**Hand-over after the visit to the regional education authority**

They run a drone racing league for schools and will tender for a five-inch first-person-view racing quadcopter. All pupils fly the same aircraft, and teachers repair it beside the course. They expect to take 200 a year.

What they already own, and we must fit:
- Propellers of 127 mm with M5 hubs.
- Four-cell batteries, 75 x 35 x 35 mm, 190 g, 16.8 V full, with XT60 connectors.
- 2.4 GHz radios, 5.8 GHz analogue goggles, and laptops with micro USB leads.

What they ask for:
- It fits a transport bay of 200 x 200 mm, 120 mm high, with propellers and battery off.
- At most 400 g without battery and propellers.
- Each rotor pulls up to 11 N in bursts. Heats last two to three minutes, with crashes on grass and gates.
- Camera tilt can be set by hand tool from 25 to 50 degrees upward, and stays put in flight.
- The body above the electronics takes a 50 N push from any side at its top without bending for good. Pupils grab it there.
- A broken arm is changed at the field within ten minutes, with hand tools, no soldering, and the electronics left in place.
- No plug-in lead may do damage by going into the wrong socket.
- The video transmitter stays off until the pilot calls for it, so that it doesn't disturb others in the heat.
- Dry weather and sports halls, 5 to 35 °C.

The tender weighs price heavily. We should offer at about 550 euros each, without battery, propellers and radio. They want spares sold singly for five years, and electrical parts that other suppliers can also deliver.

For the colleagues who quote: we have printers, a laser, lathes, routers and mills in house. Outside we use moulders, foundries, sheet metal and spring makers, anodisers, circuit board assemblers and the usual hobby-electronics wholesalers.

**Design reasoning**

## What the brief turns into

- Four rotors at 11 N give 44 N. With about 0.53 kg in the air that is 83 m/s², so the 190 g battery pulls on its strap with 0.19 × 83 = 16 N.
- The bay allows 200 − 27.6 = 172 mm between motor axes, for motors 27.6 mm across. The propellers need more than 127 mm.
- At 200 a year, a mould of perhaps 8,000 euros would add 40 euros to each aircraft in the first year. The price aim therefore rules out moulded parts; I cut plate, mill, turn and print.

## Fitting four propellers into the bay

| Choice | Taken | Alternative | Why it loses |
|---|---|---|---|
| Layout | Square X, 210 mm diagonal, axes 148.5 mm apart | Stretched X, 172 x 135 mm | Propeller gap falls from 21.5 to 8 mm; roll and pitch levers differ |
| Frame | Four loose arms in a hub | One-piece X from plate | One broken arm means stripping all the electronics |
| Arm section | 5 wide, 6 high | Flat, 12 wide, 4 high | 60% heavier, yet less stiff (I = 64 against 90 mm⁴), and blocks more of the propeller's wash |
| Cage | Aluminium side plates | The same plates printed in PETG | Yields under the 50 N push |

The propeller tips pass the cage's front bosses by 4 mm. That is tight, and it keeps the cage narrow.

## An arm narrower than its motor

The thrust acts 105 mm from the middle. At the outer screw, 31 mm out, 4.8 mm of width remains beside the hole: 11 × 74 / (4.8 × 6² / 6) = 28 MPa. Aluminium 7075-T6 yields near 500 MPa, which the arm reaches at about 195 N on the motor. A crash may exceed that. The tip bends about 0.2 mm.

Carbon laminate would save some 16 g on four arms. The mass limit doesn't need that, and the price aim favours aluminium.

A 5 mm arm can't hold the motor's 16 x 19 mm screw pattern. A milled clamp goes under it instead: a cross with four posts that straddle the arm. A notch 1.2 mm deep keys the arm to the cross. The posts stand 0.06 mm short of the motor, so the screws squeeze the arm before the posts seat.

Each arm lies in a hub slot and has two M3 screws of its own. With these, the clamp and the tape off, it pulls straight out while the motor stays on its leads.

## One height for hub and arms

The deck and the bottom plate must bear on hub and arms together. Hub and arms are therefore faced from 8 mm plate to 6 mm, within 0.03 mm. The battery strap runs over a 2 mm floor in the hub, so its pull goes into metal. In the bottom plate, the screws above the battery are countersunk.

The XT60 is held without glue: a small key fills its grip recess and is shut in between hub and deck.

## A cage that can be grabbed

Two side plates stand on the deck, joined by a nose and two standoffs. If each plate takes half the push as a plain cantilever, the thin web just above its foot sees 25 × 41 mm. Counted alone, 12.4 mm wide and 2 mm thick less the groove of the foot's thread, it has a section modulus of about 7 mm³, so the stress is 146 MPa. 6061-T6 yields at about 276 MPa.

## Getting the lens past the top standoff

A 22 mm camera with 2 mm cradle cheeks sets the cage's inner width at 26 mm. A 26 mm camera would need 30 mm, and the propeller clearance would fall to about 2 mm.

The camera hangs with its lens axis 7 mm under the pivot. With the axis through the pivot, the 17 mm lens would meet the top standoff at 40 degrees; now it does so at 60. Downward, the cradle meets the spine at 20 degrees. Two M2 screws on wave washers are both pivot and clamp.

## Drive, current and heat

Each rotor is driven directly by a bought 2206 motor, 2300 rpm/V, with an M5 shaft.

- **Torque:** at 4.15 mN m/A, 20 A gives 0.08 N m and 27 A gives 0.11 N m. An ideal 127 mm propeller needs 209 W for 11 N, or 0.074 N m at 27,000 rpm. A real one needs more, so 11 N is a burst at peak torque at best. It would take a propeller 67% as good as the ideal.
- **Bearings:** thrust goes through the shaft clip into the lower 684 bearing; 11 N is small beside the 45 N it may carry axially, a quarter of its static rating of about 180 N.
- **Supply:** four motors at 20 A draw 80 A through a 60 A plug, and 108 A at the 27 A peak. How long the plug bears that isn't shown: its heating has to be measured, and the throttle limited to suit.
- **Heat:** the four-in-one speed controller loses about 15 W. I estimate a rise of 60 to 95 K in flight. Its processors cut the throttle from 100 °C, and a vent in the deck lets air under it.

## Pieces and how they are made

| Piece | Material | Process |
|---|---|---|
| Arm | Aluminium 7075-T6 | Faced, routed, anodised |
| Hub | Aluminium 6061-T6 | Faced, routed, tapped |
| Bottom plate 3 mm, deck 2 mm | Phenolic laminate | Routed in one set-up each |
| Side plates | Aluminium 6061-T6 | Routed in three levels |
| Nose, motor clamp, plug key | Aluminium 6061-T6 | Milled |
| Standoff | Aluminium 6061-T6 | Turned from 5 mm bar |
| Spine, camera cradle | PETG | Printed |
| Speed and flight controllers | FR4 | Board assembly |

Phenolic laminate serves the price aim. Beside each arm screw the hub is only about 4 mm away, so the plates have little to span. Routed inside corners have a radius of at least 0.8 mm.

Motors, camera, receiver, transmitter, antenna, connectors and screws are stock items that others sell too.

## Leads and aerials

- The motor leads lie three abreast on the arm: 3 × 1.6 = 4.8 mm on 5 mm, under tape.
- An eight-way harness loops through the nose between the boards.
- Receiver, transmitter and camera have plugs of four, five and three ways. The transmitter's, the widest, enters neither of the other sockets.
- The flight controller switches the transmitter's supply.
- The antenna is tied behind the cage. On top of it, 73 + 63 = 136 mm would not fit the bay.

## Assembly and field repair

1. Hub on bottom plate; pad, strap, plug and key; then the deck with its press nuts.
2. Arms and motors.
3. Speed controller, leads soldered, battery joints coated, arms taped.
4. Flight controller on grommets, radio modules, harness, nose.
5. Cage built aside with the camera, lowered over the boards and screwed down.
6. Aerials and antenna.

Changing an arm takes two arm screws, four motor screws and new tape. Changing a motor does need soldering.

## Check against the brief

| Target | Verdict |
|---|---|
| Propeller and battery fit | Met: M5 shaft, XT60, pad, and a 220 mm strap for a loop of about 2 × (35 + 43) = 156 mm round pack and hub floor |
| Radio, goggles, USB | Bands: met. The radios' protocol and the flight controller's micro USB socket: to be tested |
| Bay 200 x 200 x 120 mm | Met: 176 x 176 x 105 mm, with the empty strap hanging |
| 400 g | Met by estimate: the pieces with aluminium arms add up to about 337 g |
| 11 N a rotor | Arms: met, 28 MPa. Laminate plates and the thrust itself: to be tested |
| Heats of two to three minutes, with crashes | Open: we must ask the league for the packs' capacity and measure the mean current in flight; crashes on grass and gates have to be tried before release |
| Tilt 25 to 50 degrees | Range met, 20 to 60; friction hold to be tested |
| 50 N push | Side plates: met by calculation, 146 MPa. Their screwed feet on the laminate: to be tested |
| Arm change in ten minutes | No soldering: met. Time: to be tested |
| Wrong sockets | Missed: a narrow plug can still be pushed loosely into a wider socket, and the harness sockets carry the battery's 16.8 V. Each lead needs a connector series that enters no other socket, which takes board space; which series, and where the boards have room for them, has to be worked out |
| Transmitter off until called | Provided for; to be tested |
| 5 to 35 °C | Missed at the upper end of my estimate, 35 + 95 = 130 °C: even a mild day may bring throttle cut-back. At 35 °C only 65 K are left, so dearer, low-loss MOSFETs must bring 15 W down to 15 × 65 / 95 = 10 W or less; that leans on my estimated rise, which must be measured in flight before they are chosen |
| 550 euros | Not costed, which must be done before we offer; laminate plates, aluminium arms, stock units and no moulds serve it |
| Spares and other suppliers | Other suppliers: met for stock units. Five years of spares: open until their makers confirm supply or we lay in stock. The two boards are our own, so we give out their production files and firmware with the first delivery; with these, any assembler can build them |

Weak spots that stay open:
- Hover is near 9,300 rpm, or 155 Hz. An arm with its 40 g motor end rings at about 185 Hz up and down and 170 Hz sideways, and every brisk climb runs through both, so vibration needs a flight test. If it disturbs the gyro or the picture, the arm must be wider between hub and motor clamp.
- PETG may crack in a hard crash; spine and cradle are cheap spares. If they break in the crash trials, they need thicker walls or a tougher filament.
- The cradle keeps only a 0.5 mm skin behind each insert hole; the camera screws end over 1 mm short of it, so it carries no load.
- There is no fuse, as on other racers, since one that blew in flight would drop the aircraft; unplugging the battery isolates everything. A short after a crash could start a fire first, so the XT60's solder cups and the battery pads are coated with neutral-cure silicone once their leads are soldered, and the instructions have whoever fetches the aircraft disarm and unplug it before anything else. Whether the authority will take the fire risk that remains has to be asked.
- On the boards, the current shunt's sense tracks, the solid pads of the speed controller's small parts and the overlay crystal without load capacitors need checking on the first batch.

The model below has neither the separate connector series nor the low-loss MOSFETs nor the silicone on the battery joints yet; release waits for all three, the board files included.

design.py (build123d, millimetres) builds the pieces and their assembly, and ends with product, the parts list, where each made piece names the folder of its shop programs. Its other words: bodies: what moves as one, the first standing still; joins: how the copies of a body hold; joints: a tree, each at 0 in the pose drawn; holds_by: the pair that keeps a setting, or hand, or load; flexible: thin and springy; stops: copies that meet at the end of a range; cables: drawn only; order: each copy with the way it comes from, and how far; show: about six seconds of the product at work; yearly: how many are made in a year; spec: the ratings, loads, sizes and flows of such a product; drives: what moves each axis; tools: tool points with their payload; balances: it walks, flies, swims or balances. Part 1 of 2:

FILE: design.py
"""Nose toward -x, left side toward -y."""
from math import asin, atan2, cos, degrees, hypot, radians, sin, sqrt

from build123d import *


# Heights above the floor
UNDER = 14                      # underside of the bottom plate; the empty strap hangs below it
BOTTOM_T, DECK_T = 3, 2
ARM_W, ARM_H = 5, 6
HUB_Z, HUB_H = UNDER + BOTTOM_T, ARM_H
PLATE_T = 8                     # arms and hub are faced from this to one height, within 0.03, so that deck and bottom plate bear on both
ARM_TOP = HUB_Z + ARM_H
DECK_TOP = ARM_TOP + DECK_T
M3_CLEAR, M2_CLEAR, FIT, PRINT_FIT = 3.2, 2.2, 0.1, 0.2
SINK_D, SUNK_BY = 6.8, 0.04     # countersinks for ISO 10642 M3, whose heads end this far under the face
INNER_R, RELIEF_R = 1.3, 0.8    # inside corners of the routed plates

# Arms, measured from the middle of the frame
REACH = 105                     # to a rotor axis: a 210 mm diagonal
ARM_ANGLES = (225, 315, 45, 135)    # front left, rear left, rear right, front right
ARM_TIP, ARM_TIP_R = 117, 1.6
ARM_SCREWS = (19, 31)           # two screws of its own hold each arm; without them it pulls straight out
ROOT_W, FLARE = 8, (36, 46)     # the root is wider round the screws, and narrows under the tape
ARM_SLOT, EAR_R = ROOT_W + FIT, 4.5
ARM_HOLES = [(r * cos(radians(a)), r * sin(radians(a))) for a in ARM_ANGLES for r in ARM_SCREWS]
SADDLE_L, SADDLE_H = 13.8, 1.2  # notch that keys the arm to the motor clamp; what it leaves is held within 0.03
WRAP_SEAMS, WRAP_T, WRAP_RISE, LEAD_D = (FLARE[1], 53, 68, 83, 91), 0.2, 2.8, 1.6

# Hub and plates
POST, POST_R, POST_PAD_R = (18, 27.3), 3, 3.3
HUB_SIDE = 23
HUB_FLOOR, WINDOW_X, WINDOW_HALF = 2, (10.2, 35), 7.8
LIGHT_D, LIGHT_HOLES = 4, [(i * 21.5, j * 11.2) for i in (-1, 1) for j in (-1, 1)]
STACK_X, STACK_PITCH = -11.5, 30.5      # the 30.5 mm flight stack pattern
STACK_HOLES = [(STACK_X + i * STACK_PITCH / 2, j * STACK_PITCH / 2) for i in (-1, 1) for j in (-1, 1)]
POST_HOLES = [(i * POST[0], j * POST[1]) for i in (-1, 1) for j in (-1, 1)]
BOSS_R, HEAD_ROOM = 4.2, 6      # holes for the heads of the front stack screws
DECK_FRONT, DECK_REAR, DECK_HALF = -31, 32.5, 19.3
DECK_VENT = (-19, 15, 14)       # place, length, width
CLINCH_HOLE, CLINCH_H, NUT_SEAT = 4.2, 1.5, (6.5, 0.5)      # M3 press nuts; those of the arms are let in
# The 75 x 35 x 35 battery lies fore and aft on the pad; the strap goes round its girth and over the hub's floor, under the deck
STRAP_W, STRAP_T, STRAP_R, STRAP_TWIST, STRAP_KNEE = 16, 1.5, 7.5, 20, 8
STRAP_Y, SLOT_L, SLOT_W = 17.1, STRAP_W + 0.8, 2 * INNER_R
PAD_SIZE = (46, 30, 3)          # every screw above the battery is countersunk
PLUG_W, PLUG_T, PLUG_H, PLUG_PINS = 16, 8, 16, 7.2      # XT60
GRIP_X, GRIP_W, GRIP_H, GRIP_DEEP, GRIP_RIM = 0.8, 10.3, 5.5, 0.7, 1.3      # the grip recess in each broad face of an XT60
PLUG_AT, CUP_H, LOOP_T, LOOP_FIT = (-6.5, -27), 4, 1.2, 0.15
KEY_L, KEY_W, KEY_H, KEY_NOSE = 10, 4.1, GRIP_H - FIT, 1.5      # the key fills the inner recess, and lies between hub and deck
KEY_AT = (PLUG_AT[0] + GRIP_X, PLUG_AT[1] + PLUG_T / 2 - GRIP_DEEP)
PLUG_Z = HUB_Z + HUB_FLOOR + KEY_H + GRIP_RIM - PLUG_H
CAP_D, CAP_L, CAP_X, CAP_BED = 10, 16, 14.6, 9.2        # 470 uF capacitor, tied into a window of the deck behind its pads
CAP_Z = DECK_TOP + sqrt(CAP_D ** 2 - CAP_BED ** 2) / 2
CAP_TIE_X, CAP_TIE_Y = 24, 6.6

# Cage; points are (x, height above the deck)
CAGE_HALF = 13                  # the camera's cradle fits between the plates
WEB_T, RAIL_T, SIDE_T, COVE_R, LIP_W = 2, 4, 5, 2, 1.5
NOSE_PIN, NOSE_BOSS_R = (-32, 21), 5
TOP_BAR, REAR_BAR, BAR_D, BAR_THREAD = (20.7, 43.5), (33, 35.5), 5, 8
PIVOT, SPARE_PIVOT, TIE_HOLE = (27.5, 23.5), (24.5, 25.5), (19, 12)
FOOT_X, FOOT_H, FOOT_THREAD = 27, 5, 7      # the tapped hole opens into the cove above the foot
FOOT_HOLES = [(FOOT_X, j * (CAGE_HALF + SIDE_T / 2)) for j in (-1, 1)]
SIDE_OUTLINE = [(DECK_REAR, 0, 0.5), (37.4, 37.8, 4), (20.7, 49, 4.5), (-14.5, 28, 25), (-32, 26, 0), (-32, 18.3, 0),
                (-13, 21.6, 20), (2.8, 29, 5), (19, 6, 4), (20.5, 0, 0.5)]      # x, height, corner radius
SIDE_RECESS = [(8.5, 58, 4.5), (8.5, 38.5, 1), (2.2, 35, 4.2), (22.3, FOOT_H, 4.2), (48, FOOT_H, 4.5), (48, 58, 4.5)]
NOSE_FRONT, NOSE_REAR, NOSE_POST, NOSE_BAR_H, NOSE_BEVEL = -40.5, -28.5, 5.5, 9.5, 6
NOSE_PIN_Z = DECK_T + NOSE_PIN[1]      # above the hub
NOSE_H = NOSE_PIN_Z + NOSE_BOSS_R
NOSE_THREAD, NOSE_PIN_THREAD, NOSE_ROOF = 7, 7.5, 2     # the bar is hollowed from behind between its threads
NOSE_HOLES = [(NOSE_FRONT + NOSE_POST / 2, j * (CAGE_HALF - NOSE_POST / 2)) for j in (-1, 1)]

# Camera; its sizes run from the pivot
TILT, TILT_LOW = 45, 20
CAM_SIZE, CAM_BACK, CAM_FRONT, CAM_THREAD = 22, 3, 12, 5    # a mini camera, 22 mm square
CAM_HOLE, CAM_DROP = 7, 7       # its M2 holes lie on its lens axis, which the cradle carries ahead of and under the pivot
CRADLE_TOP, CRADLE_BACK, CRADLE_LOW, CRADLE_WEB, CHEEK_L, BLOCK_W = 6, 5, 11, 1.8, 8, 5.5
INSERT_D, INSERT_L, SINK_D2 = 3, 4, 4.7     # M2 heat-set inserts on the pivot; countersinks for ISO 10642 M2
LENS_D, LENS_NECK, LENS_FROM, LENS_TO, GLASS_D = 17, 14, 17, 26, 12
WAVE_T = 0.5                    # wave washers under the pivot screws
BAR_OFF = (PIVOT[0] - TOP_BAR[0], TOP_BAR[1] - PIVOT[1])
TILT_HIGH = degrees(atan2(BAR_OFF[1], BAR_OFF[0]) - asin((LENS_D / 2 - CAM_DROP + BAR_D / 2) / hypot(*BAR_OFF)))

# Antenna and aerials; heights above the deck
STEM_X, STEM_D, STEM_FOOT, STEM_KNEE, STEM_BEND = 39, 3.2, 22, 46.5, 10
SLEEVE_D, SLEEVE_L = 4.2, 9
LEAN, STEM_BARE, STUB_L, STUB_D, DOME_D, DOME_H, CROWN_H = 30, 5.5, 10, 6, 35.5, 12.8, 2
SMA_HEX, SMA_NUT_H, SMA_D, SMA_GRIP, SMA_L = 8, 8, 6.35, 4, 18      # SMA, 1/4-36
PIGTAIL_D, BOOT_D, BOOT_L = 1.8, 3.6, 4
AERIAL_AT, AERIAL_Y, AERIAL_RISE, AERIAL_D, AERIAL_BORE, AERIAL_L = (24.5, 40.6), 10, 14, 2.2, 1.2, 30.5
SPINE_HALF, SPINE_WALL, SPINE_GRIP, EYE_W = 12.95, 1.9, 0.03, 2      # its three eyes are reamed tight on the standoffs
HORN_FRONT, HORN_REAR, HORN_HALF, HORN_TOP = 35, 39.6, 7, 43.6      # the stem is tied into a groove in this
TIE_Z, TIE_W, TIE_T, TIE_HALF = 39.7, 2.5, 1, 2.7

# Motor clamp and the bought 2206 motor; heights from the top of the arm
MOUNT_R = (8, 9.5)              # the 16 x 19 motor pattern
MOUNT_HOLES = [(MOUNT_R[k % 2] * cos(radians(45 + 90 * k)), MOUNT_R[k % 2] * sin(radians(45 + 90 * k))) for k in range(4)]
CLAMP_DROP, CLAMP_POST_R, CLAMP_EDGE = 6.8, 3, 0.3
CRUSH = 0.06                    # within 0.02; the floor springs this far and squeezes the arm as the screws seat the posts on the motor
CLAMP_H, CLAMP_FLOOR = CLAMP_DROP - CRUSH, CLAMP_DROP - ARM_H + SADDLE_H
BASE_D, BASE_RIM_D, BASE_H, BASE_RIM_H = 25, 27, 4.5, 1
LEG_W, VENT_IN, VENT_OUT, VENT_H = 7, 7, 11.8, 3
CLIP_WAY_W, CLIP_WAY_H = 7.4, 2     # the clip slides in through this
COIL_GAP = 1                    # between the copper and both bell and base
BEARING_BORE, BEARING_D, BEARING_W = 4, 9, 4    # 684
BEARING_Z, LAND_D = (2.2, 8.6), 7.8
BEARING_SEAT = BEARING_D - 0.012                # press fit
JOURNAL, RELIEF_D = BEARING_BORE - 0.006, 3.8   # ground to a push fit: the rotor pulls out once its clip is off
BOSS_TOP = BEARING_Z[1] + BEARING_W
STATOR_D, STATOR_BORE, STATOR_H, STATOR_Z, SEAT_D = 22, 11, 6, 6.3, 12.6
TEETH, TOOTH_W, YOKE_D, SHOE_T, SLOT_MOUTH, END_TURN = 12, 1.9, 13.4, 0.7, 1.3, 1.3
POLES, MAGNET_H, MAGNET_ARC, AIR_GAP, BOND = 14, 7, 21, 0.2, 0.04
MAGNET_Z = STATOR_Z + (STATOR_H - MAGNET_H) / 2
COMB_H = 1.5                    # the bell's skirt seats the magnets, and its teeth space them
BELL_D, RING_BORE, RING_Z, RING_H = 27.6, 26, 5.5, 9.5
SHIM_D, SHIM_T, COLLAR_D, COLLAR_H = 5.6, 0.3, 7, 1
BELL_Z = BOSS_TOP + SHIM_T + COLLAR_H
PROP_SEAT, BELL_EDGE, BELL_FLAT_D, BELL_BORE, PRESS = 18, 16.3, 14, 5.5, 0.03
SPOKES, SPOKE_W, WINDOW_IN, WINDOW_OUT = 5, 2.6, 5, 12
SHAFT_END, SHAFT_TIP, PROP_D, PROP_THREAD, NECK_D, NECK_L = 0.3, 33, 5, 8, 3.9, 1.5     # M5 propeller shaft
CLIP_D, CLIP_T, GROOVE_D, GROOVE_W = 7, 0.6, 3.2, 0.65      # DIN 6799 3.2
GROOVE_TOP = BEARING_Z[0] - SHIM_T
LEAD_IN = 0.3
BELL_TURN = (180, 180, 200, 270)

# Boards; points on them run from the middle of the stack
PCB_T, PCB_R = 1.6, 3
ESC_SIZE, FC_SIZE, FC_HOLE = (38, 40), (37, 37), 4
TAB_END, TAB_HALF = 25.2, 11    # the battery pads lie on a tab at the speed controller's rear edge
WASHER_T, SPACER_H, SPACER_D, NUT_H = 1.5, 6, 5, 1.5
GROMMET_LIP = 0.65              # 0.8 when free: the nuts squeeze the lips by a fifth
ESC_Z = DECK_TOP + CLINCH_H + WASHER_T
ESC_TOP = ESC_Z + PCB_T
FC_Z = ESC_TOP + SPACER_H + GROMMET_LIP
FC_TOP = FC_Z + PCB_T
PHASE_X, PHASE_Y = (2, 6, 10), 18
PHASE_HOLE, BATTERY_HOLE, CAP_HOLE = 1.9, 3.8, 1
BATTERY_PADS = [(22, 7.7), (22, -7.7)]      # minus, plus
CAP_PADS = [(23.4, 2.5), (23.4, -2.5)]
USB_X, WIRE_PITCH = 8, 2
SH_DEEP, SH_H, SH_IN, SH_OUT, SH_BACK = 4.25, 2.9, 3, 2, 0.5    # JST SH, 1 mm pitch; the mouths stand SH_BACK inside the boards' edges
SH_GRIP = 0.04                  # the plugs hold by friction
HARNESS_WAYS, SIGNAL_WAYS = 8, (4, 5, 3)
SIGNAL_X = (-8, 0.5, 8.5)       # their sockets, along the right edge
RX_X, RX_SIZE, VTX_X, VTX_SIZE, MODULE_T, FOAM = -21.5, (12, 21.5), -8.5, (12, 22), 1, (6, 14, 3)

UP = (Align.CENTER, Align.CENTER, Align.MIN)
DOWN = (Align.CENTER, Align.CENTER, Align.MAX)
FLIP = Rot(180, 0, 0)


def rounded(corners):
    """A polygon of (x, y, corner radius)."""
    if sum(a[0] * b[1] - b[0] * a[1] for a, b in zip(corners, corners[1:] + corners[:1])) < 0:
        corners = corners[::-1]
    with BuildSketch(mode=Mode.PRIVATE) as shape:
        Polygon(*[c[:2] for c in corners], align=None)
        for x, y, r in corners:
            if r:
                fillet(shape.vertices().sort_by_distance((x, y, 0))[0], r)
    return shape.sketch


def both_sides(half):
    """Corners of the right half, followed by their mirror images."""
    return half + [(x, -y, r) for x, y, r in half[::-1]]


def hollow_corners(sketch):
    """The sharp inside corners of a sketch, which a cutter can't leave."""
    face = sketch.face()
    probe = lambda v: sum(face.is_inside((v.X + 0.05 * cos(k * radians(15) + 0.1), v.Y + 0.05 * sin(k * radians(15) + 0.1), 0)) for k in range(24))
    return [v for v in face.vertices() if probe(v) > 13]


def turned(points):
    """A solid of revolution about z from (radius, z) points."""
    with BuildPart(mode=Mode.PRIVATE) as body:
        with BuildSketch(Plane.XZ):
            Polygon(*points, align=None)
        revolve(axis=Axis.Z)
    return body.part


# ---------------------------------------------------------------- airframe
def arm_plan():
    with BuildSketch(mode=Mode.PRIVATE) as plan:
        add(rounded(both_sides([(ARM_TIP, ARM_W / 2, ARM_TIP_R), (FLARE[1], ARM_W / 2, 0), (FLARE[0], ROOT_W / 2, 0), (ARM_SCREWS[0], ROOT_W / 2, 0)])))
        with Locations((ARM_SCREWS[0], 0)):
            Circle(ROOT_W / 2)
    return plan.sketch


def make_arm():
    """Cut from plate; all four are alike."""
    with BuildPart() as arm:
        extrude(arm_plan(), ARM_H)
        with Locations((REACH, 0)):
            Box(SADDLE_L, ROOT_W, SADDLE_H, align=UP, mode=Mode.SUBTRACT)
        with Locations(*[(r, 0) for r in ARM_SCREWS]):
            Hole(M3_CLEAR / 2)
    return arm.part


def plug_outline(grow=0.0):
    """The face of an XT60: its bevelled end marks the minus pole."""
    w, t, r = PLUG_W / 2 + grow, PLUG_T / 2 + grow, 1.2 + grow
    return rounded(both_sides([(w, t, r), (-w + 2.2, t, r), (-w, t - 2.2, r)]))


def centre_outline(post_r):
    """What the hub and the bottom plate have in common."""
    with BuildSketch(mode=Mode.PRIVATE) as plan:
        neck = POST[0] - post_r
        add(rounded(both_sides([(*FOOT_HOLES[1], 0), (*POST, 0), (neck, POST[1], 0), (neck, HUB_SIDE, 0),
                                (-neck, HUB_SIDE, 0), (-neck, POST[1], 0), (-POST[0], POST[1], 0), (*STACK_HOLES[1], 0)])))
        with Locations(*POST_HOLES):
            Circle(post_r)
        with Locations(*FOOT_HOLES, *STACK_HOLES[:2]):
            Circle(BOSS_R)
    return plan.sketch


def strap_way():
    with BuildSketch(mode=Mode.PRIVATE) as way:
        RectangleRounded(SLOT_L, 2 * STRAP_Y + SLOT_W, INNER_R)
    return way.sketch


def key_seat():
    """It opens into the plug's loop."""
    with BuildSketch(mode=Mode.PRIVATE) as seat:
        with Locations((KEY_AT[0], KEY_AT[1] + FIT)):
            RectangleRounded(KEY_L + 2 * FIT, 2 * KEY_W, INNER_R)
    return seat.sketch


def make_hub():
    with BuildPart() as hub:
        with BuildSketch() as plan:
            add(centre_outline(POST_R))
            add(rounded(both_sides([(STACK_HOLES[0][0], CAGE_HALF, 0), (NOSE_FRONT, CAGE_HALF, 1)])))
            with Locations((PLUG_AT[0], PLUG_AT[1] - PLUG_T / 2 - LOOP_FIT - LOOP_T)):
                RectangleRounded(PLUG_W + 2 * (LOOP_FIT + LOOP_T), 2 * PLUG_T, 2.5, align=(Align.CENTER, Align.MIN))
            with Locations((-POST[0], -POST[1] - POST_R)):      # the loop grows out of the front post
                Rectangle(POST[0] + PLUG_AT[0], PLUG_T, align=(Align.MIN, Align.MIN))
            with PolarLocations(ARM_SCREWS[0] + 20, 4, ARM_ANGLES[0]):      # arm slots; the posts and bosses round off their mouths
                SlotCenterToCenter(40, ARM_SLOT, mode=Mode.SUBTRACT)
            fillet(hollow_corners(plan), INNER_R)
        extrude(amount=HUB_H)
        with BuildSketch():
            with Locations(PLUG_AT):
                add(plug_outline(LOOP_FIT))
            with GridLocations(sum(WINDOW_X), 0, 2, 1):     # lightening windows
                RectangleRounded(WINDOW_X[1] - WINDOW_X[0], 2 * WINDOW_HALF, 2.2)
            RectangleRounded(SLOT_L - 4, 2 * STRAP_Y - 10, 2.2)
            with GridLocations(0, 2 * STRAP_Y, 1, 2):
                SlotOverall(SLOT_L, SLOT_W)
            with Locations(*FOOT_HOLES, *NOSE_HOLES):
                Circle(M3_CLEAR / 2)
            with Locations(*POST_HOLES):
                Circle(3 / 2)       # M3
            with Locations(*STACK_HOLES[:2]):
                Circle(HEAD_ROOM / 2)
            with Locations(*LIGHT_HOLES):
                Circle(LIGHT_D / 2)
        extrude(amount=HUB_H, mode=Mode.SUBTRACT)
        with BuildSketch(Plane.XY.offset(HUB_FLOOR)):
            add(strap_way())
            add(key_seat())
        extrude(amount=HUB_H, mode=Mode.SUBTRACT)
    return hub.part


def make_plug_key():
    """Its nose, at y = 0, takes the push and the pull on the plug."""
    with BuildPart() as key:
        extrude(rounded([(KEY_L / 2, 0, 0), (KEY_L / 2, KEY_W, INNER_R), (-KEY_L / 2, KEY_W, INNER_R), (-KEY_L / 2, 0, 0)]), KEY_H)
        with Locations((0, KEY_NOSE, HUB_H - HUB_FLOOR - FIT)):
            Box(KEY_L, KEY_W, KEY_H, align=(Align.CENTER, Align.MIN, Align.MIN), mode=Mode.SUBTRACT)
    return key.part


def make_bottom_plate():
    with BuildPart() as plate:
        with BuildSketch() as plan:
            add(centre_outline(POST_PAD_R))
            with Locations(*ARM_HOLES):
                Circle(EAR_R)
            fillet(hollow_corners(plan), INNER_R)
        extrude(amount=BOTTOM_T)
        with BuildSketch():
            with Locations(*POST_HOLES, *STACK_HOLES[:2]):      # a key reaches the front stack screws from below
                Circle(M3_CLEAR / 2)
            with GridLocations(0, 2 * STRAP_Y, 1, 2):       # wider than the hub's slots, so that the strap clears their edges
                SlotOverall(SLOT_L + 1, SLOT_W + 0.6)
            with GridLocations(15.5, 0, 3, 1):              # lightening windows over the pad
                RectangleRounded(11, 2 * WINDOW_HALF - 2, 3)
        extrude(amount=BOTTOM_T, mode=Mode.SUBTRACT)
        with Locations(*[Pos(x, y) * FLIP for x, y in ARM_HOLES + FOOT_HOLES]):
            CounterSinkHole(M3_CLEAR / 2, SINK_D / 2, counter_sink_angle=90)
    return plate.part


def make_deck():
    side, ear = CAGE_HALF + SIDE_T, ARM_SCREWS[1] / sqrt(2)
    with BuildPart() as deck:
        with BuildSketch() as plan:
            add(rounded(both_sides([(DECK_REAR, side + 0.5, 1), (ear, ear, 0), (ear, DECK_HALF, 0), (-ear, DECK_HALF, 0), (-ear, ear, 0), (DECK_FRONT, DECK_HALF, 3)])))
            with Locations(*ARM_HOLES):
                Circle(EAR_R)
            with Locations((KEY_AT[0], KEY_AT[1] + KEY_NOSE + 2 * FIT)):        # covers the plug's key
                RectangleRounded(KEY_L + 2, PLUG_T, 1, align=(Align.CENTER, Align.MIN))
            fillet(hollow_corners(plan), INNER_R)
        extrude(amount=DECK_T)
        with BuildSketch():
            with Locations(*STACK_HOLES, *ARM_HOLES):
                Circle(CLINCH_HOLE / 2)
            with Locations(*FOOT_HOLES):
                Circle(M3_CLEAR / 2)
            with Locations((DECK_VENT[0], 0)):              # lets air in under the speed controller
                RectangleRounded(*DECK_VENT[1:], 3)
            with Locations((CAP_X + CAP_L / 2, 0)):         # bed of the capacitor and slots for its tie
                RectangleRounded(CAP_L + 0.6, CAP_BED, RELIEF_R)
            with Locations(*[(CAP_TIE_X, j * CAP_TIE_Y) for j in (-1, 1)]):
                SlotOverall(TIE_W + 2 * RELIEF_R, 2 * RELIEF_R)
        extrude(amount=DECK_T, mode=Mode.SUBTRACT)
        with Locations(*[(x, y, DECK_T) for x, y in ARM_HOLES]):
            Cylinder(NUT_SEAT[0] / 2, NUT_SEAT[1], align=DOWN, mode=Mode.SUBTRACT)
    return deck.part


def make_motor_clamp():
    """A cross under the arm, with four posts that straddle it and reach the motor."""
    with BuildPart() as clamp:
        with BuildSketch() as cross:
            for turn in (45, -45):
                SlotCenterToCenter(2 * MOUNT_R[1], 2 * CLAMP_POST_R, rotation=turn)
            fillet(hollow_corners(cross), 2.2)
        extrude(amount=CLAMP_FLOOR)
        chamfer(clamp.edges().group_by(Axis.Z)[0], CLAMP_EDGE)
        with BuildSketch(Plane.XY.offset(CLAMP_FLOOR)):
            with PolarLocations(sum(MOUNT_R) / 2, 4, 45):
                SlotCenterToCenter(MOUNT_R[1] - MOUNT_R[0], 2 * CLAMP_POST_R)
        extrude(amount=CLAMP_H - CLAMP_FLOOR)
        with Locations(*MOUNT_HOLES):
            Cylinder(M3_CLEAR / 2, CLAMP_H, align=UP, mode=Mode.SUBTRACT)
    return clamp.part


# ---------------------------------------------------------------- cage
def side_outline():
    with BuildSketch(mode=Mode.PRIVATE) as outline:
        add(rounded(SIDE_OUTLINE))
        with Locations(NOSE_PIN):
            Circle(NOSE_BOSS_R)
        fillet(outline.vertices().sort_by_distance((NOSE_PIN[0] + NOSE_BOSS_R, NOSE_PIN[1] - 2, 0))[0], 2.2)
    return outline.sketch


def rail_pocket():
    """Only the nose boss, the lip along the top and the foot keep the full thickness."""
    top = [(x, z - LIP_W, r) for x, z, r in SIDE_OUTLINE[2:5]]
    with BuildSketch(mode=Mode.PRIVATE) as pocket:
        add(rounded([(top[0][0], top[0][1], 0), *top[1:], (*NOSE_PIN, 0), (-50, NOSE_PIN[1], 0), (-50, FOOT_H, 0), (50, FOOT_H, 0), (50, top[0][1], 0)]))
        with Locations(NOSE_PIN):
            Circle(NOSE_BOSS_R, mode=Mode.SUBTRACT)
        fillet(pocket.vertices().sort_by_distance((NOSE_PIN[0] + NOSE_BOSS_R, top[2][1], 0))[0], 2.2)
    return pocket.sketch


def make_left_side():
    """Lies on its flat inner face; y is the height above the deck."""
    with BuildPart(mode=Mode.PRIVATE) as recess:
        extrude(Pos(0, 0, WEB_T) * rounded(SIDE_RECESS), SIDE_T)
        fillet(recess.edges().group_by(Axis.Z)[0], COVE_R)
    with BuildPart() as side:
        extrude(side_outline(), SIDE_T)
        extrude(Pos(0, 0, RAIL_T) * rail_pocket(), SIDE_T, mode=Mode.SUBTRACT)
        add(recess.part, mode=Mode.SUBTRACT)
        with Locations(Plane.XY.offset(SIDE_T)):
            with Locations(NOSE_PIN):
                CounterSinkHole(M3_CLEAR / 2, SINK_D / 2, counter_sink_angle=90)
            with Locations(TOP_BAR, REAR_BAR, TIE_HOLE):
                Hole(M3_CLEAR / 2)
            with Locations(PIVOT, SPARE_PIVOT):
                Hole(M2_CLEAR / 2)
        with Locations(Plane((FOOT_X, 0, SIDE_T / 2), z_dir=(0, 1, 0))):     # M3 under the foot
            Cylinder(3 / 2, FOOT_THREAD, align=UP, mode=Mode.SUBTRACT)
            Cylinder(2.5 / 2, FOOT_THREAD + 0.8, align=UP, mode=Mode.SUBTRACT)
    return side.part


def make_right_side():
    with BuildPart() as side:
        add(mirror(make_left_side(), Plane.XY, mode=Mode.PRIVATE))
    return side.part


def make_nose():
    """A portal that stands on the hub and carries the front ends of the side plates."""
    bar, back = NOSE_H - NOSE_BAR_H, NOSE_FRONT + NOSE_POST
    with BuildPart() as nose:
        with BuildSketch(Plane.XZ):
            Polygon((NOSE_FRONT, 0), (back, 0), (back, bar), (NOSE_REAR, bar), (NOSE_REAR, NOSE_H), (NOSE_FRONT + NOSE_BEVEL, NOSE_H),
                    (NOSE_FRONT, NOSE_H - NOSE_BEVEL), align=None)
        extrude(amount=CAGE_HALF, both=True)
        with BuildSketch(Plane.YZ):
            RectangleRounded(2 * (CAGE_HALF - NOSE_POST), 2 * bar, 3.2)
        extrude(amount=NOSE_FRONT, mode=Mode.SUBTRACT)
        with BuildSketch(Plane.YZ):
            RectangleRounded(2 * (CAGE_HALF - NOSE_PIN_THREAD), 2 * (NOSE_H - NOSE_ROOF), 3.2)
        extrude(amount=back, mode=Mode.SUBTRACT)
        with Locations(*NOSE_HOLES):        # M3 from below
            Cylinder(3 / 2, NOSE_THREAD, align=UP, mode=Mode.SUBTRACT)
            Cylinder(2.5 / 2, NOSE_THREAD + 1.5, align=UP, mode=Mode.SUBTRACT)
        for j in (-1, 1):
            with Locations(Plane((NOSE_PIN[0], j * CAGE_HALF, NOSE_PIN_Z), z_dir=(0, -j, 0))):
                Hole(3 / 2)     # M3
    return nose.part


def make_standoff():
    with BuildPart() as bar:
        Cylinder(BAR_D / 2, 2 * CAGE_HALF)
        chamfer(bar.edges().filter_by(GeomType.CIRCLE), LEAD_IN)
        for j in (-1, 1):
            with Locations(Plane((0, 0, j * CAGE_HALF), z_dir=(0, 0, -j))):     # M3
                Cylinder(3 / 2, BAR_THREAD, align=UP, mode=Mode.SUBTRACT)
                Cylinder(2.5 / 2, BAR_THREAD + 1.5, align=UP, mode=Mode.SUBTRACT)
    return bar.part


def aerial_plane(j):
    return Plane((AERIAL_AT[0], j * AERIAL_Y, AERIAL_AT[1]), z_dir=(cos(radians(AERIAL_RISE)), 0, sin(radians(AERIAL_RISE))))


def make_spine():
    """Grips the rear standoff, and the top one by an eye at each end; holds the antenna and the aerials, and stops the camera."""
    low = radians(TILT_LOW)
    stop = lambda back: (PIVOT[0] + CRADLE_TOP * sin(low) + back * cos(low), PIVOT[1] + CRADLE_TOP * cos(low) - back * sin(low))
    bore, socket = (BAR_D - SPINE_GRIP) / 2, AERIAL_D / 2 + PRINT_FIT
    ring = bore + SPINE_WALL
    prong = lambda angle: (TOP_BAR[0] + ring * cos(radians(angle)), TOP_BAR[1] + ring * sin(radians(angle)))
    with BuildPart() as spine:
        with BuildSketch(Plane.XZ):
            Polygon(TOP_BAR, prong(-90), (REAR_BAR[0] - 3, REAR_BAR[1] - 1), stop(3), stop(6), (STEM_X - 2.5, stop(6)[1]), (STEM_X - 2.5, REAR_BAR[1] - 1),
                    (HORN_FRONT, REAR_BAR[1] + ring), (REAR_BAR[0], REAR_BAR[1] + ring), prong(25), align=None)
            with Locations(REAR_BAR):
                Circle(ring)
        extrude(amount=SPINE_HALF, both=True)
        with Locations(*[Plane((TOP_BAR[0], j * SPINE_HALF, TOP_BAR[1]), z_dir=(0, -j, 0)) for j in (-1, 1)]):
            Cylinder(ring, EYE_W, align=UP)
        with Locations((HORN_FRONT, 0, HORN_TOP)):
            Box(HORN_REAR - HORN_FRONT, 2 * HORN_HALF, HORN_TOP - REAR_BAR[1] + 1, align=(Align.MIN, Align.CENTER, Align.MAX))
        with BuildSketch(Plane.XZ):
            with Locations(TOP_BAR, REAR_BAR):
                Circle(bore)
        extrude(amount=SPINE_HALF, both=True, mode=Mode.SUBTRACT)
        with BuildSketch():
            with Locations((STEM_X + 1, 0)):
                SlotCenterToCenter(2, STEM_D + 2 * PRINT_FIT)
            with Locations(*[(TOP_BAR[0], j * AERIAL_Y) for j in (-1, 1)]):      # ways for the aerial wires
                Rectangle(2 * bore + 0.5, 2 * (SPINE_HALF - EYE_W - AERIAL_Y))
        extrude(amount=TOP_BAR[1] + ring, mode=Mode.SUBTRACT)
        with Locations(*[(HORN_FRONT, j * (TIE_HALF + TIE_T / 2), TIE_Z + TIE_W / 2) for j in (-1, 1)]):      # slots for the tie
            Box(HORN_REAR - HORN_FRONT, TIE_T + 2 * PRINT_FIT, TIE_W + 2 * PRINT_FIT, align=(Align.MIN, Align.CENTER, Align.CENTER), mode=Mode.SUBTRACT)
        for j in (-1, 1):
            with Locations(aerial_plane(j)):
                Cylinder(socket + 1.5, 7.5, align=UP)
                with Locations((0, 0, -PRINT_FIT)):
                    Cylinder(socket, 10, align=UP, mode=Mode.SUBTRACT)
                Cylinder(AERIAL_D / 2 - PRINT_FIT, 10, align=DOWN, mode=Mode.SUBTRACT)     # the tube stops on this step
    return spine.part


def make_cradle():
    """Hangs the camera from the pivot, which is its origin: the camera's back lies on the web, and its sides between the cheeks."""
    web, low, top = CRADLE_WEB - CAM_BACK, -CRADLE_LOW, CRADLE_TOP
    with BuildPart() as cradle:
        with BuildSketch(Plane.XZ):
            Polygon((-CAM_BACK - CHEEK_L, low), (web, low), (web, web - CRADLE_BACK), (CRADLE_BACK, 0), (CRADLE_BACK, top), (-CAM_BACK, top),
                    (-CAM_BACK - CHEEK_L, top - CHEEK_L), align=None)
        extrude(amount=CAGE_HALF, both=True)
        with Locations((-CAM_BACK, 0)):
            Box(CHEEK_L, CAM_SIZE, 2 * CRADLE_LOW, align=(Align.MAX, Align.CENTER, Align.CENTER), mode=Mode.SUBTRACT)
        with Locations((web, 0)):
            Box(CHEEK_L, 2 * (CAGE_HALF - BLOCK_W), 2 * CRADLE_LOW, align=(Align.MIN, Align.CENTER, Align.CENTER), mode=Mode.SUBTRACT)
        for j in (-1, 1):
            with Locations(Plane((0, j * CAGE_HALF, 0), z_dir=(0, j, 0))):
                Hole(INSERT_D / 2, INSERT_L + 1)
            with Locations(Plane((-CAM_HOLE, j * CAGE_HALF, -CAM_DROP), z_dir=(0, j, 0))):
                CounterSinkHole(M2_CLEAR / 2, SINK_D2 / 2, CAGE_HALF, 90)
    return cradle.part


# ---------------------------------------------------------------- motor, bought complete
def vent_outline():
    """The gap between two legs of the motor base."""
    root = LEG_W / sqrt(2)
    return rounded(both_sides([(VENT_IN, VENT_IN - root, INNER_R), (18, 18 - root, 0)]))


def vent_window():
    with BuildSketch(mode=Mode.PRIVATE) as window:
        add(vent_outline())
        Circle(VENT_OUT, mode=Mode.INTERSECT)
        fillet([v for v in window.vertices() if hypot(v.X, v.Y) > VENT_OUT - 0.01 and abs(v.Y) > 1], INNER_R)
    return window.sketch


def make_motor_base():
    seat, boss, floor, c = BEARING_SEAT / 2, (STATOR_BORE - BOND) / 2, STATOR_Z - END_TURN - COIL_GAP, LEAD_IN
    with BuildPart() as base:
        add(turned([(seat + c, 0), (BASE_D / 2, 0), (BASE_D / 2, BASE_H - 2 * BASE_RIM_H), (BASE_RIM_D / 2, BASE_H - BASE_RIM_H), (BASE_RIM_D / 2, BASE_H),
                    (VENT_OUT, BASE_H), (VENT_OUT, floor), (SEAT_D / 2, floor), (SEAT_D / 2, STATOR_Z), (boss, STATOR_Z), (boss, BOSS_TOP - c), (boss - c, BOSS_TOP), (seat + c, BOSS_TOP), (seat, BOSS_TOP - c),
                    (seat, BEARING_Z[1]), (LAND_D / 2, BEARING_Z[1]), (LAND_D / 2, BEARING_Z[0] + BEARING_W), (seat, BEARING_Z[0] + BEARING_W), (seat, c)]))
        for outline, depth in ((vent_outline(), VENT_H), (vent_window(), BASE_H)):
            with BuildSketch():
                with PolarLocations(0, 4):
                    add(outline)
            extrude(amount=depth, mode=Mode.SUBTRACT)
        Box(CLIP_WAY_W, BASE_RIM_D, CLIP_WAY_H, align=UP, mode=Mode.SUBTRACT)
        with Locations(*MOUNT_HOLES):
            Cylinder(3 / 2, BASE_H, align=UP, mode=Mode.SUBTRACT)       # M3
    return base.part


def spoke_gap():
    """The opening between two spokes of the bell, running out past its rim."""
    half = radians(180 / SPOKES)
    apex = SPOKE_W / 2 / sin(half)
    edge = lambda x: (x - apex) * sin(half) / cos(half)
    return rounded(both_sides([(WINDOW_IN, edge(WINDOW_IN), INNER_R), (18, edge(18), 0)]))


def spoke_window():
    with BuildSketch(mode=Mode.PRIVATE) as window:
        add(spoke_gap())
        Circle(WINDOW_OUT, mode=Mode.INTERSECT)
        fillet([v for v in window.vertices() if hypot(v.X, v.Y) > WINDOW_OUT - 0.01 and abs(v.Y) > 1], INNER_R)
    return window.sketch


def make_bell_top():
    """The flux ring is pressed and bonded on its skirt."""
    spigot, bore, rim, c = (RING_BORE + PRESS) / 2, BELL_BORE / 2, RING_Z + RING_H, LEAD_IN
    seat, roof, skirt = MAGNET_Z + MAGNET_H, STATOR_Z + STATOR_H + END_TURN + COIL_GAP, STATOR_D / 2 + 2 * AIR_GAP
    with BuildPart() as bell:
        add(turned([(bore, BELL_Z), (WINDOW_IN - 1, BELL_Z), (WINDOW_IN - 1, roof), (skirt, roof), (skirt, seat - COMB_H), (spigot - c, seat - COMB_H),
                    (spigot, seat - COMB_H + c), (spigot, rim), (BELL_D / 2, rim), (BELL_D / 2, BELL_EDGE), (BELL_FLAT_D / 2, PROP_SEAT), (bore, PROP_SEAT)]))
        for outline, floor in ((spoke_gap(), rim), (spoke_window(), BELL_Z)):
            with BuildSketch(Plane.XY.offset(floor)):
                with PolarLocations(0, SPOKES, 180 / SPOKES):
                    add(outline)
            extrude(amount=PROP_SEAT, mode=Mode.SUBTRACT)
        with BuildSketch(Plane.XY.offset(seat)):
            with PolarLocations(0, POLES):
                Polygon(*[(r * cos(radians(a)), r * sin(radians(a))) for r, a in ((STATOR_D / 2, -0.2), (BELL_D, -0.2), (BELL_D, MAGNET_ARC + 0.2), (STATOR_D / 2, MAGNET_ARC + 0.2))], align=None)
        extrude(amount=-COMB_H, mode=Mode.SUBTRACT)
    return bell.part


def make_flux_ring():
    with BuildPart() as ring:
        Cylinder(BELL_D / 2, RING_H, align=UP)
        Hole(RING_BORE / 2)
        chamfer([e for e in ring.edges().filter_by(GeomType.CIRCLE) if e.radius > RING_BORE / 2 + 0.1], LEAD_IN)
    return ring.part


def make_shaft():
    journal, seat, prop, neck, c = JOURNAL / 2, (BELL_BORE + PRESS) / 2, PROP_D / 2, SHAFT_TIP - PROP_THREAD, LEAD_IN
    under = BELL_Z - COLLAR_H
    with BuildPart() as shaft:
        add(turned([(0, SHAFT_END), (journal - c, SHAFT_END), (journal, SHAFT_END + c), (journal, GROOVE_TOP - GROOVE_W), (GROOVE_D / 2, GROOVE_TOP - GROOVE_W),
                    (GROOVE_D / 2, GROOVE_TOP), (journal, GROOVE_TOP), (journal, under - GROOVE_W), (RELIEF_D / 2, under - GROOVE_W), (RELIEF_D / 2, under),
                    (COLLAR_D / 2, under), (COLLAR_D / 2, BELL_Z),
                    (prop, BELL_Z), (prop, BELL_Z + GROOVE_W), (seat, BELL_Z + GROOVE_W),       # undercut, so that the bell seats on the collar
                    (seat, PROP_SEAT - 1), (prop, PROP_SEAT - c), (prop, neck - NECK_L), (NECK_D / 2, neck - NECK_L), (NECK_D / 2, neck), (prop, neck),
                    (prop, SHAFT_TIP - 0.5), (prop - 0.5, SHAFT_TIP), (0, SHAFT_TIP)]))
    return shaft.part


def make_stator():
    with BuildPart() as stack:
        with BuildSketch():
            Circle(STATOR_D / 2)
            Circle(STATOR_D / 2 - SHOE_T, mode=Mode.SUBTRACT)
            with PolarLocations(STATOR_D / 2, TEETH, 180 / TEETH):
                Rectangle(3, SLOT_MOUTH, mode=Mode.SUBTRACT)
            with PolarLocations(0, TEETH):
                Rectangle(STATOR_D / 2 - SHOE_T / 2, TOOTH_W, align=(Align.MIN, Align.CENTER))
            Circle(YOKE_D / 2)
            Circle(STATOR_BORE / 2, mode=Mode.SUBTRACT)
        extrude(amount=STATOR_H)
    return stack.part


def make_winding():
    start, length = YOKE_D / 2 + 0.3, 3
    with BuildPart(mode=Mode.PRIVATE) as coil:
        with BuildSketch(Plane.YZ.offset(start)):
            with Locations((0, STATOR_H / 2)):
                RectangleRounded(TOOTH_W + 1.6, STATOR_H + 2 * END_TURN, 1.5)
                Rectangle(TOOTH_W, STATOR_H, mode=Mode.SUBTRACT)
        extrude(amount=length)
    with BuildPart() as winding:
        with Locations((0, 0, -END_TURN / 2)):      # links between the coils
            Cylinder(start + 0.6, 0.6)
            Cylinder(start - 0.2, 0.6, mode=Mode.SUBTRACT)
        with PolarLocations(0, TEETH):
            add(coil.part)
    return winding.part


def make_magnet():
    with BuildPart() as magnet:
        with BuildSketch(Plane.XZ):
            with Locations((STATOR_D / 2 + AIR_GAP, 0)):
                Rectangle((RING_BORE - BOND - STATOR_D) / 2 - AIR_GAP, MAGNET_H, align=(Align.MIN, Align.MIN))
        revolve(axis=Axis.Z, revolution_arc=MAGNET_ARC)
    return magnet.part


def make_clip():
    """An E-clip: a slender bow that bears in the groove by three lugs."""
    with BuildPart() as clip:
        with BuildSketch():
            Circle(CLIP_D / 2)
            Circle(CLIP_D / 2 - 0.8, mode=Mode.SUBTRACT)
            with PolarLocations(CLIP_D / 4, 3, -90):
                Rectangle(CLIP_D / 2 - 0.5, 1.4)
            Circle(GROOVE_D / 2, mode=Mode.SUBTRACT)
            Polygon((1.35, 0), (1.35, 1.3), (2.6, CLIP_D / 2), (-2.6, CLIP_D / 2), (-1.35, 1.3), (-1.35, 0), align=None, mode=Mode.SUBTRACT)
        extrude(amount=CLIP_T)
    return clip.part


# ---------------------------------------------------------------- boards
def speed_controller_outline():
    x, y = ESC_SIZE[0] / 2, ESC_SIZE[1] / 2
    return rounded(both_sides([(TAB_END, TAB_HALF, 2), (x, TAB_HALF, 1), (x, y, PCB_R), (-x, y, PCB_R)]))


def flight_controller_outline():
    return rounded(both_sides([(i * FC_SIZE[0] / 2, FC_SIZE[1] / 2, PCB_R) for i in (1, -1)]))


def bare_board(outline, hole, *wire_holes):
    with BuildPart() as board:
        with BuildSketch():
            add(outline)
            with GridLocations(STACK_PITCH, STACK_PITCH, 2, 2):
                Circle(hole / 2, mode=Mode.SUBTRACT)
            for d, places in wire_holes:
                with Locations(*places):
                    Circle(d / 2, mode=Mode.SUBTRACT)
        extrude(amount=PCB_T)
    return board.part


def make_speed_controller():
    phases = [(i * x, j * PHASE_Y) for x in PHASE_X for i in (-1, 1) for j in (-1, 1)]
    return bare_board(speed_controller_outline(), M3_CLEAR, (PHASE_HOLE, phases), (BATTERY_HOLE, BATTERY_PADS), (CAP_HOLE, CAP_PADS))


def make_flight_controller():
    return bare_board(flight_controller_outline(), FC_HOLE)


def make_socket(ways):
    """JST SH, side entry; the origin is under its mouth, which faces +x."""
    with BuildPart() as socket:
        Box(SH_DEEP, ways + 2, SH_H, align=(Align.MAX, Align.CENTER, Align.MIN))
        with Locations((0, 0, SH_H / 2)):
            Box(2 * SH_IN, ways + 1, SH_H - 1, mode=Mode.SUBTRACT)
    return socket.part


def make_wire_plug(ways):
    with BuildPart() as plug:
        with Locations((0, 0, SH_H / 2)):
            Box(SH_IN, ways + 1 + SH_GRIP, SH_H - 1, align=(Align.MAX, Align.CENTER, Align.CENTER))
            Box(SH_OUT, ways + 2, SH_H - 2 * FIT, align=(Align.MIN, Align.CENTER, Align.CENTER))
    return plug.part


# ---------------------------------------------------------------- bought parts
def make_ring(bore, outside, height):
    with BuildPart() as ring:
        Cylinder(outside / 2, height, align=UP)
        Hole(bore / 2)
    return ring.part


def make_screw(head, d, length):
    """ISO 7380 "button", ISO 10642 "sunk" or ISO 4762 "cap"."""
    r, tip = d / 2, 0.12 * d
    top, key = {"button": ([(r, 0), (0.95 * d, 0), (0.95 * d, 0.25), (0.87 * d, 0.66), (0.66 * d, 1.25), (0.42 * d, 0.55 * d)], 2),
                "sunk": ([(r, -0.62 * d), (1.12 * d, 0)], 2 * d / 3),
                "cap": ([(r, 0), (0.95 * d, 0), (0.95 * d, 0.9 * d), (0.87 * d, d)], 1.5)}[head]
    with BuildPart() as screw:
        add(turned([(0, -length), (r - tip, -length), (r, tip - length), *top, (0, top[-1][1])]))
        with BuildSketch(Plane.XY.offset(top[-1][1])):
            RegularPolygon(key / 2, 6, major_radius=False)
        extrude(amount=-1.1, mode=Mode.SUBTRACT)
    return screw.part


def make_nut():
    with BuildPart() as nut:
        with BuildSketch():
            RegularPolygon(5.5 / 2, 6, major_radius=False)
            Circle(3 / 2, mode=Mode.SUBTRACT)
        extrude(amount=NUT_H)
    return nut.part


def make_press_nut():
    return turned([(1.5, -0.9), (CLINCH_HOLE / 2, -0.9), (CLINCH_HOLE / 2, 0), (3.15, 0), (3.15, CLINCH_H), (1.5, CLINCH_H)])


def make_grommet():
    lip, neck = 2.7, FC_HOLE / 2
    return turned([(1.5, -GROMMET_LIP), (lip, -GROMMET_LIP), (lip, 0), (neck, 0), (neck, PCB_T), (lip, PCB_T), (lip, PCB_T + GROMMET_LIP), (1.5, PCB_T + GROMMET_LIP)])


def make_wrap():
    """Overlapping turns of tape round an arm and its three leads; the first turn flares with the root, where the leads climb onto the deck."""
    def section(x, t, half=ARM_W / 2, top=ARM_H + LEAD_D):
        return Plane.YZ.offset(x) * rounded([(-half - t, -t, t), (half + t, -t, t), (half + t, top + t, LEAD_D / 2 + t), (-half - t, top + t, LEAD_D / 2 + t)])

    flare = lambda t: [section(FLARE[0], t, ROOT_W / 2, ARM_H + LEAD_D + WRAP_RISE), section(FLARE[1], t)]
    with BuildPart() as wrap:
        loft(flare(WRAP_T), ruled=True)
        for start, end in zip(WRAP_SEAMS, WRAP_SEAMS[1:]):
            extrude(section(start, WRAP_T), end - start)
            extrude(section(end - 5, 2 * WRAP_T), 5)
        loft(flare(0), ruled=True, mode=Mode.SUBTRACT)
        extrude(section(FLARE[1], 0), REACH, mode=Mode.SUBTRACT)
    return wrap.part


def make_strap():
    half, top, under_pad = STRAP_Y + STRAP_T / 2, HUB_Z + HUB_FLOOR + STRAP_T, UNDER - PAD_SIZE[2]
    twist = Rot(0, 0, STRAP_TWIST)

    def bow(ends, crown, r):
        shape = lambda t: rounded([(i * (half - t), z, corner) for i, z, corner in ((-1, ends, 0), (1, ends, 0), *[(i, crown + (t if crown < ends else -t), r - t) for i in (1, -1)])])
        return Plane.YZ * (shape(0) - shape(STRAP_T))

    with BuildPart() as strap:
        extrude(bow(under_pad, top, STRAP_T + 0.5), STRAP_W / 2, both=True)
        extrude(twist * bow(STRAP_KNEE, 0, STRAP_R), STRAP_W / 2, both=True)
        for j in (-1, 1):
            band = rounded([(i * STRAP_W / 2, j * STRAP_Y + k * STRAP_T / 2, 0) for i, k in ((-1, -1), (1, -1), (1, 1), (-1, 1))])
            loft([Pos(0, 0, STRAP_KNEE) * twist * band, Pos(0, 0, under_pad) * band], ruled=True)
    return strap.part


def make_pad():
    with BuildPart() as pad:
        with BuildSketch():
            RectangleRounded(*PAD_SIZE[:2], 3)
            with Locations(*ARM_HOLES):     # the arm screws come out past it
                Circle(SINK_D / 2 + FIT, mode=Mode.SUBTRACT)
        extrude(amount=-PAD_SIZE[2])
    return pad.part


def make_plug():
    with BuildPart() as plug:
        extrude(plug_outline(), PLUG_H)
        chamfer(plug.edges().group_by(Axis.Z)[-1], 0.5)
        extrude(plug_outline(-0.8), 8, mode=Mode.SUBTRACT)      # shroud for the battery's socket
        with Locations((GRIP_X, 0, PLUG_H - GRIP_RIM)), GridLocations(0, PLUG_T, 1, 2):
            Box(GRIP_W, 2 * GRIP_DEEP, GRIP_H, align=DOWN, mode=Mode.SUBTRACT)
        with Locations((0, 0, PLUG_H)), GridLocations(PLUG_PINS, 0, 2, 1):
            Cylinder(2.9, 1.5, align=DOWN, mode=Mode.SUBTRACT)
            Hole(1.75)
    return plug.part


def make_plug_pin():
    top = PLUG_H + CUP_H
    return turned([(0, 1), (1.3, 1), (1.75, 1.6), (1.75, PLUG_H - 1.5), (2.15, PLUG_H - 1.5), (2.15, top), (1.75, top), (0, top - 1)])


def make_capacitor():
    """The origin is on the face that its leads leave."""
    r = CAP_D / 2
    return turned([(0, 0), (r - 0.5, 0), (r, 0.5), (r, 1.8), (r - 0.4, 2.4), (r, 3), (r, CAP_L - 0.5), (r - 0.5, CAP_L), (0, CAP_L)])


def make_capacitor_tie():
    """Over the capacitor, down through the deck and across under both; the origin is on the capacitor's axis."""
    r, inside, deck = CAP_D / 2, CAP_TIE_Y - TIE_T / 2, DECK_TOP - CAP_Z
    with BuildPart() as tie:
        with BuildSketch(Plane.YZ):
            loop = rounded([(inside, r, r), (-inside, r, r), (-inside, deck - DECK_T, 0), (-2, -r, 0), (2, -r, 0), (inside, deck - DECK_T, 0)])
            offset(loop, TIE_T)
            add(loop, mode=Mode.SUBTRACT)
        extrude(amount=TIE_W / 2, both=True)
        with Locations((0, -inside - TIE_T / 2, deck)):
            Box(4, 3, 4, align=(Align.CENTER, Align.MAX, Align.MIN))        # its head
    return tie.part


def make_camera():
    """Looks along -x; the origin is on the pivot of its cradle."""
    with BuildPart() as camera:
        with BuildSketch(Plane.YZ.offset(-CAM_BACK)):
            with Locations((0, -CAM_DROP)):
                RectangleRounded(CAM_SIZE, CAM_SIZE, 2)
        extrude(amount=CAM_BACK - CAM_FRONT)
        with Locations(Plane((0, 0, -CAM_DROP), z_dir=(-1, 0, 0))):
            add(turned([(0, CAM_FRONT), (8, CAM_FRONT), (8, CAM_FRONT + 2), (6, CAM_FRONT + 2), (6, LENS_FROM - 2), (LENS_NECK / 2, LENS_FROM - 2), (LENS_NECK / 2, LENS_FROM),
                        (LENS_D / 2, LENS_FROM), (LENS_D / 2, LENS_TO - 0.5), (LENS_D / 2 - 0.5, LENS_TO), (GLASS_D / 2 + 1, LENS_TO), (GLASS_D / 2, LENS_TO - 1), (0, LENS_TO - 1)]))
        for j in (-1, 1):
            with Locations(Plane((-CAM_HOLE, j * CAM_SIZE / 2, -CAM_DROP), z_dir=(0, -j, 0))):
                Cylinder(2 / 2, CAM_THREAD, align=UP, mode=Mode.SUBTRACT)       # M2
    return camera.part

def make_lens_glass():
    with BuildPart() as glass:
        with BuildSketch(Plane.XZ):
            with BuildLine():
                Polyline((0, 1.5), (0, 0), (GLASS_D / 2, 0))
                RadiusArc((GLASS_D / 2, 0), (0, 1.5), -12.75)
            make_face()
        revolve(axis=Axis.Z)
    return glass.part


def make_module(size, chip):
    """A small radio board with its shield or chip."""
    with BuildPart() as module:
        Box(*size, MODULE_T, align=UP)
        with Locations((0, -1.5, MODULE_T)):
            Box(*chip, align=UP)
    return module.part


def make_block(length, width, height):
    with BuildPart() as block:
        Box(length, width, height, align=UP)
    return block.part


def make_stem():
    """The antenna's semi-rigid coax; the origin is at its knee."""
    with BuildPart() as stem:
        with BuildLine(Plane.XZ):
            FilletPolyline((0, STEM_FOOT - STEM_KNEE), (0, 0), (STEM_BARE * sin(radians(LEAN)), STEM_BARE * cos(radians(LEAN))), radius=STEM_BEND)
        with BuildSketch(Plane.XY.offset(STEM_FOOT - STEM_KNEE)):
            Circle(STEM_D / 2)
        sweep()
    return stem.part


def make_tie():
    back = STEM_X + STEM_D / 2
    with BuildPart() as tie:
        with BuildSketch():
            loop = Polygon(*[c[:2] for c in both_sides([(back, 0.6, 0), (HORN_REAR, TIE_HALF, 0), (HORN_FRONT, TIE_HALF, 0)])], align=None, mode=Mode.PRIVATE)
            offset(loop, TIE_T)
            add(loop, mode=Mode.SUBTRACT)
        extrude(amount=TIE_W)
        with Locations((back + TIE_T / 2, 0, TIE_W / 2)):
            Box(3, 4, 4, align=(Align.MIN, Align.CENTER, Align.CENTER))     # its head
    return tie.part


def make_dome():
    """A cup on a stub, closed by a crowned lid."""
    r, stub, top = DOME_D / 2, STUB_D / 2, STUB_L + DOME_H
    with BuildPart() as dome:
        with BuildSketch(Plane.XZ):
            with BuildLine():
                Polyline((0, top + CROWN_H), (0, 0), (stub - 0.4, 0), (stub, 0.5), (stub, STUB_L - 2), (stub + 1.5, STUB_L), (r, STUB_L), (r, top))
                RadiusArc((r, top), (0, top + CROWN_H), -(r ** 2 + CROWN_H ** 2) / (2 * CROWN_H))
            make_face()
        revolve(axis=Axis.Z)
        fillet([e for e in dome.edges().filter_by(GeomType.CIRCLE) if abs(e.radius - r) < 0.1], 0.8)
    return dome.part


def make_sma_plug():
    """The origin is where the stem ends."""
    with BuildPart() as plug:
        with BuildSketch():
            RegularPolygon(SMA_HEX / 2, 6, major_radius=False)
        extrude(amount=-SMA_NUT_H)
        add(turned([(0, 0), (3.6, 0), (5, -1), (5, 1 - SMA_NUT_H), (3.6, -SMA_NUT_H), (0, -SMA_NUT_H)]), mode=Mode.INTERSECT)
        with Locations((0, 0, -SMA_NUT_H)):
            Cylinder(SMA_D / 2, SMA_GRIP, align=UP, mode=Mode.SUBTRACT)
    return plug.part


def make_sma_socket():
    """Right-angle socket of the pigtail; the origin is on its mating face."""
    with BuildPart() as socket:
        Cylinder(SMA_D / 2, 9, align=DOWN)
        with BuildSketch(Plane.XY.offset(-9)):
            RegularPolygon(SMA_HEX / 2, 6, major_radius=False, rotation=30)
        extrude(amount=-2)
        Cylinder(2.2, SMA_L - 1, align=DOWN)
        with Locations((0, 0, -SMA_L)):
            Box(5.5, 5.5, 4.5, align=UP)
    return socket.part


def make_aerial_tube():
    return make_ring(AERIAL_BORE, AERIAL_D, AERIAL_L)


# ---------------------------------------------------------------- places
ARMS = [Rot(0, 0, a) for a in ARM_ANGLES]
MOTORS = [arm * Pos(REACH, 0, ARM_TOP) for arm in ARMS]
ROTORS = [Pos(motor.position) * Rot(0, 0, turn) for motor, turn in zip(MOTORS, BELL_TURN)]
CAMERA = Pos(PIVOT[0], 0, DECK_TOP + PIVOT[1]) * Rot(0, TILT, 0)
KNEE = Pos(STEM_X, 0, DECK_TOP + STEM_KNEE)
SMA_FACE = DECK_TOP + STEM_FOOT - SMA_NUT_H + SMA_GRIP
# Mouths of the sockets, with x pointing outward: the harness on both boards; receiver, transmitter and camera
HARNESS = [Pos(STACK_X - size[0] / 2 + SH_BACK, 0, top) * Rot(0, 0, 180) for size, top in ((ESC_SIZE, ESC_TOP), (FC_SIZE, FC_TOP))]
SIGNALS = [Pos(STACK_X + x, FC_SIZE[1] / 2 - SH_BACK, FC_TOP) * Rot(0, 0, 90) for x in SIGNAL_X]


def across(point, j, y):
    """On a cage point, y from the middle on side j, with z pointing outward."""
    return Pos(point[0], j * y, DECK_TOP + point[1]) * Rot(-90 * j, 0, 0)


if __name__ == "__main__":
    arm, wrap, clamp, base, bell, ring, shaft = make_arm(), make_wrap(), make_motor_clamp(), make_motor_base(), make_bell_top(), make_flux_ring(), make_shaft()
    stator, winding, magnet, clip, shim = make_stator(), make_winding(), make_magnet(), make_clip(), make_ring(BEARING_BORE + FIT, SHIM_D, SHIM_T)
    inner, outer = make_ring(BEARING_BORE, 5.6, BEARING_W), make_ring(6, BEARING_D, BEARING_W)
    m3x8, m3x10, m3x12, m3x18 = (make_screw("button", 3, length) for length in (8, 10, 12, 18))
    sunk, sunk16, sunk_m2, m2x6 = make_screw("sunk", 3, 12), make_screw("sunk", 3, 16), make_screw("sunk", 2, 6), make_screw("cap", 2, 6)
    press_nut, nut, insert = make_press_nut(), make_nut(), turned([(1, -INSERT_L), (INSERT_D / 2, -INSERT_L), (INSERT_D / 2, 0), (1, 0)])
    socket8, plug8, socket4, plug4, socket5, plug5, socket3, plug3 = (make(ways) for ways in (HARNESS_WAYS, *SIGNAL_WAYS) for make in (make_socket, make_wire_plug))
    washer, spacer, grommet = make_ring(M3_CLEAR, 7, WASHER_T), make_ring(M3_CLEAR, SPACER_D, SPACER_H), make_grommet()
    standoff, pin, tube, foam, wave = make_standoff(), make_plug_pin(), make_aerial_tube(), make_block(*FOAM), make_ring(M2_CLEAR, 4.5, WAVE_T)
    assembly = Compound(children=[
        Pos(0, 0, HUB_Z) * make_hub(),  # Hub-1
        Pos(0, 0, UNDER) * make_bottom_plate(),  # Bottom plate-1
        Pos(0, 0, ARM_TOP) * make_deck(),  # Deck-1
        *[at * Pos(0, 0, HUB_Z) * arm for at in ARMS],  # Arm
        *[Pos(x, y, UNDER + SUNK_BY) * FLIP * sunk for x, y in ARM_HOLES],  # Arm screw
        *[at * Pos(0, 0, HUB_Z) * wrap for at in ARMS],  # Arm wrap
        *[Pos(x, y, UNDER) * FLIP * m3x8 for x, y in POST_HOLES],  # Post screw
        *[Pos(x, y, DECK_TOP) * press_nut for x, y in STACK_HOLES],  # Press nut
        *[Pos(x, y, DECK_TOP - NUT_SEAT[1]) * press_nut for x, y in ARM_HOLES],  # Press nut
        *[Pos(x, y, ARM_TOP) * FLIP * m3x18 for x, y in STACK_HOLES],  # Stack screw
        Pos(0, 0, UNDER) * make_pad(),  # Rubber pad-1
        Pos(0, 0, 0) * make_strap(),  # Battery strap-1
        Pos(0, 0, HUB_Z + HUB_H) * make_nose(),  # Nose-1
        *[Pos(x, y, HUB_Z) * FLIP * m3x12 for x, y in NOSE_HOLES],  # Nose screw
        Pos(0, -CAGE_HALF, DECK_TOP) * Rot(90, 0, 0) * make_left_side(),  # Left side plate-1
        Pos(0, CAGE_HALF, DECK_TOP) * Rot(90, 0, 0) * make_right_side(),  # Right side plate-1
        *[across(at, 1, 0) * standoff for at in (TOP_BAR, REAR_BAR)],  # Standoff
        *[across(at, j, CAGE_HALF + WEB_T) * m3x8 for at in (TOP_BAR, REAR_BAR) for j in (-1, 1)],  # Cage screw
        *[across(NOSE_PIN, j, CAGE_HALF + SIDE_T - SUNK_BY) * sunk for j in (-1, 1)],  # Rail screw
        *[Pos(x, y, UNDER + SUNK_BY) * FLIP * sunk16 for x, y in FOOT_HOLES],  # Foot screw
        Pos(0, 0, DECK_TOP) * make_spine(),  # Spine-1
        CAMERA * make_cradle(),  # Camera cradle-1
        *[across(PIVOT, j, CAGE_HALF) * insert for j in (-1, 1)],  # Cradle insert
        *[CAMERA * Pos(-CAM_HOLE, j * (CAGE_HALF - FIT), -CAM_DROP) * Rot(-90 * j, 0, 0) * sunk_m2 for j in (-1, 1)],  # Cradle screw
        CAMERA * make_camera(),  # Camera-1
        CAMERA * Pos(1 - LENS_TO, 0, -CAM_DROP) * Rot(0, -90, 0) * make_lens_glass(),  # Lens glass-1
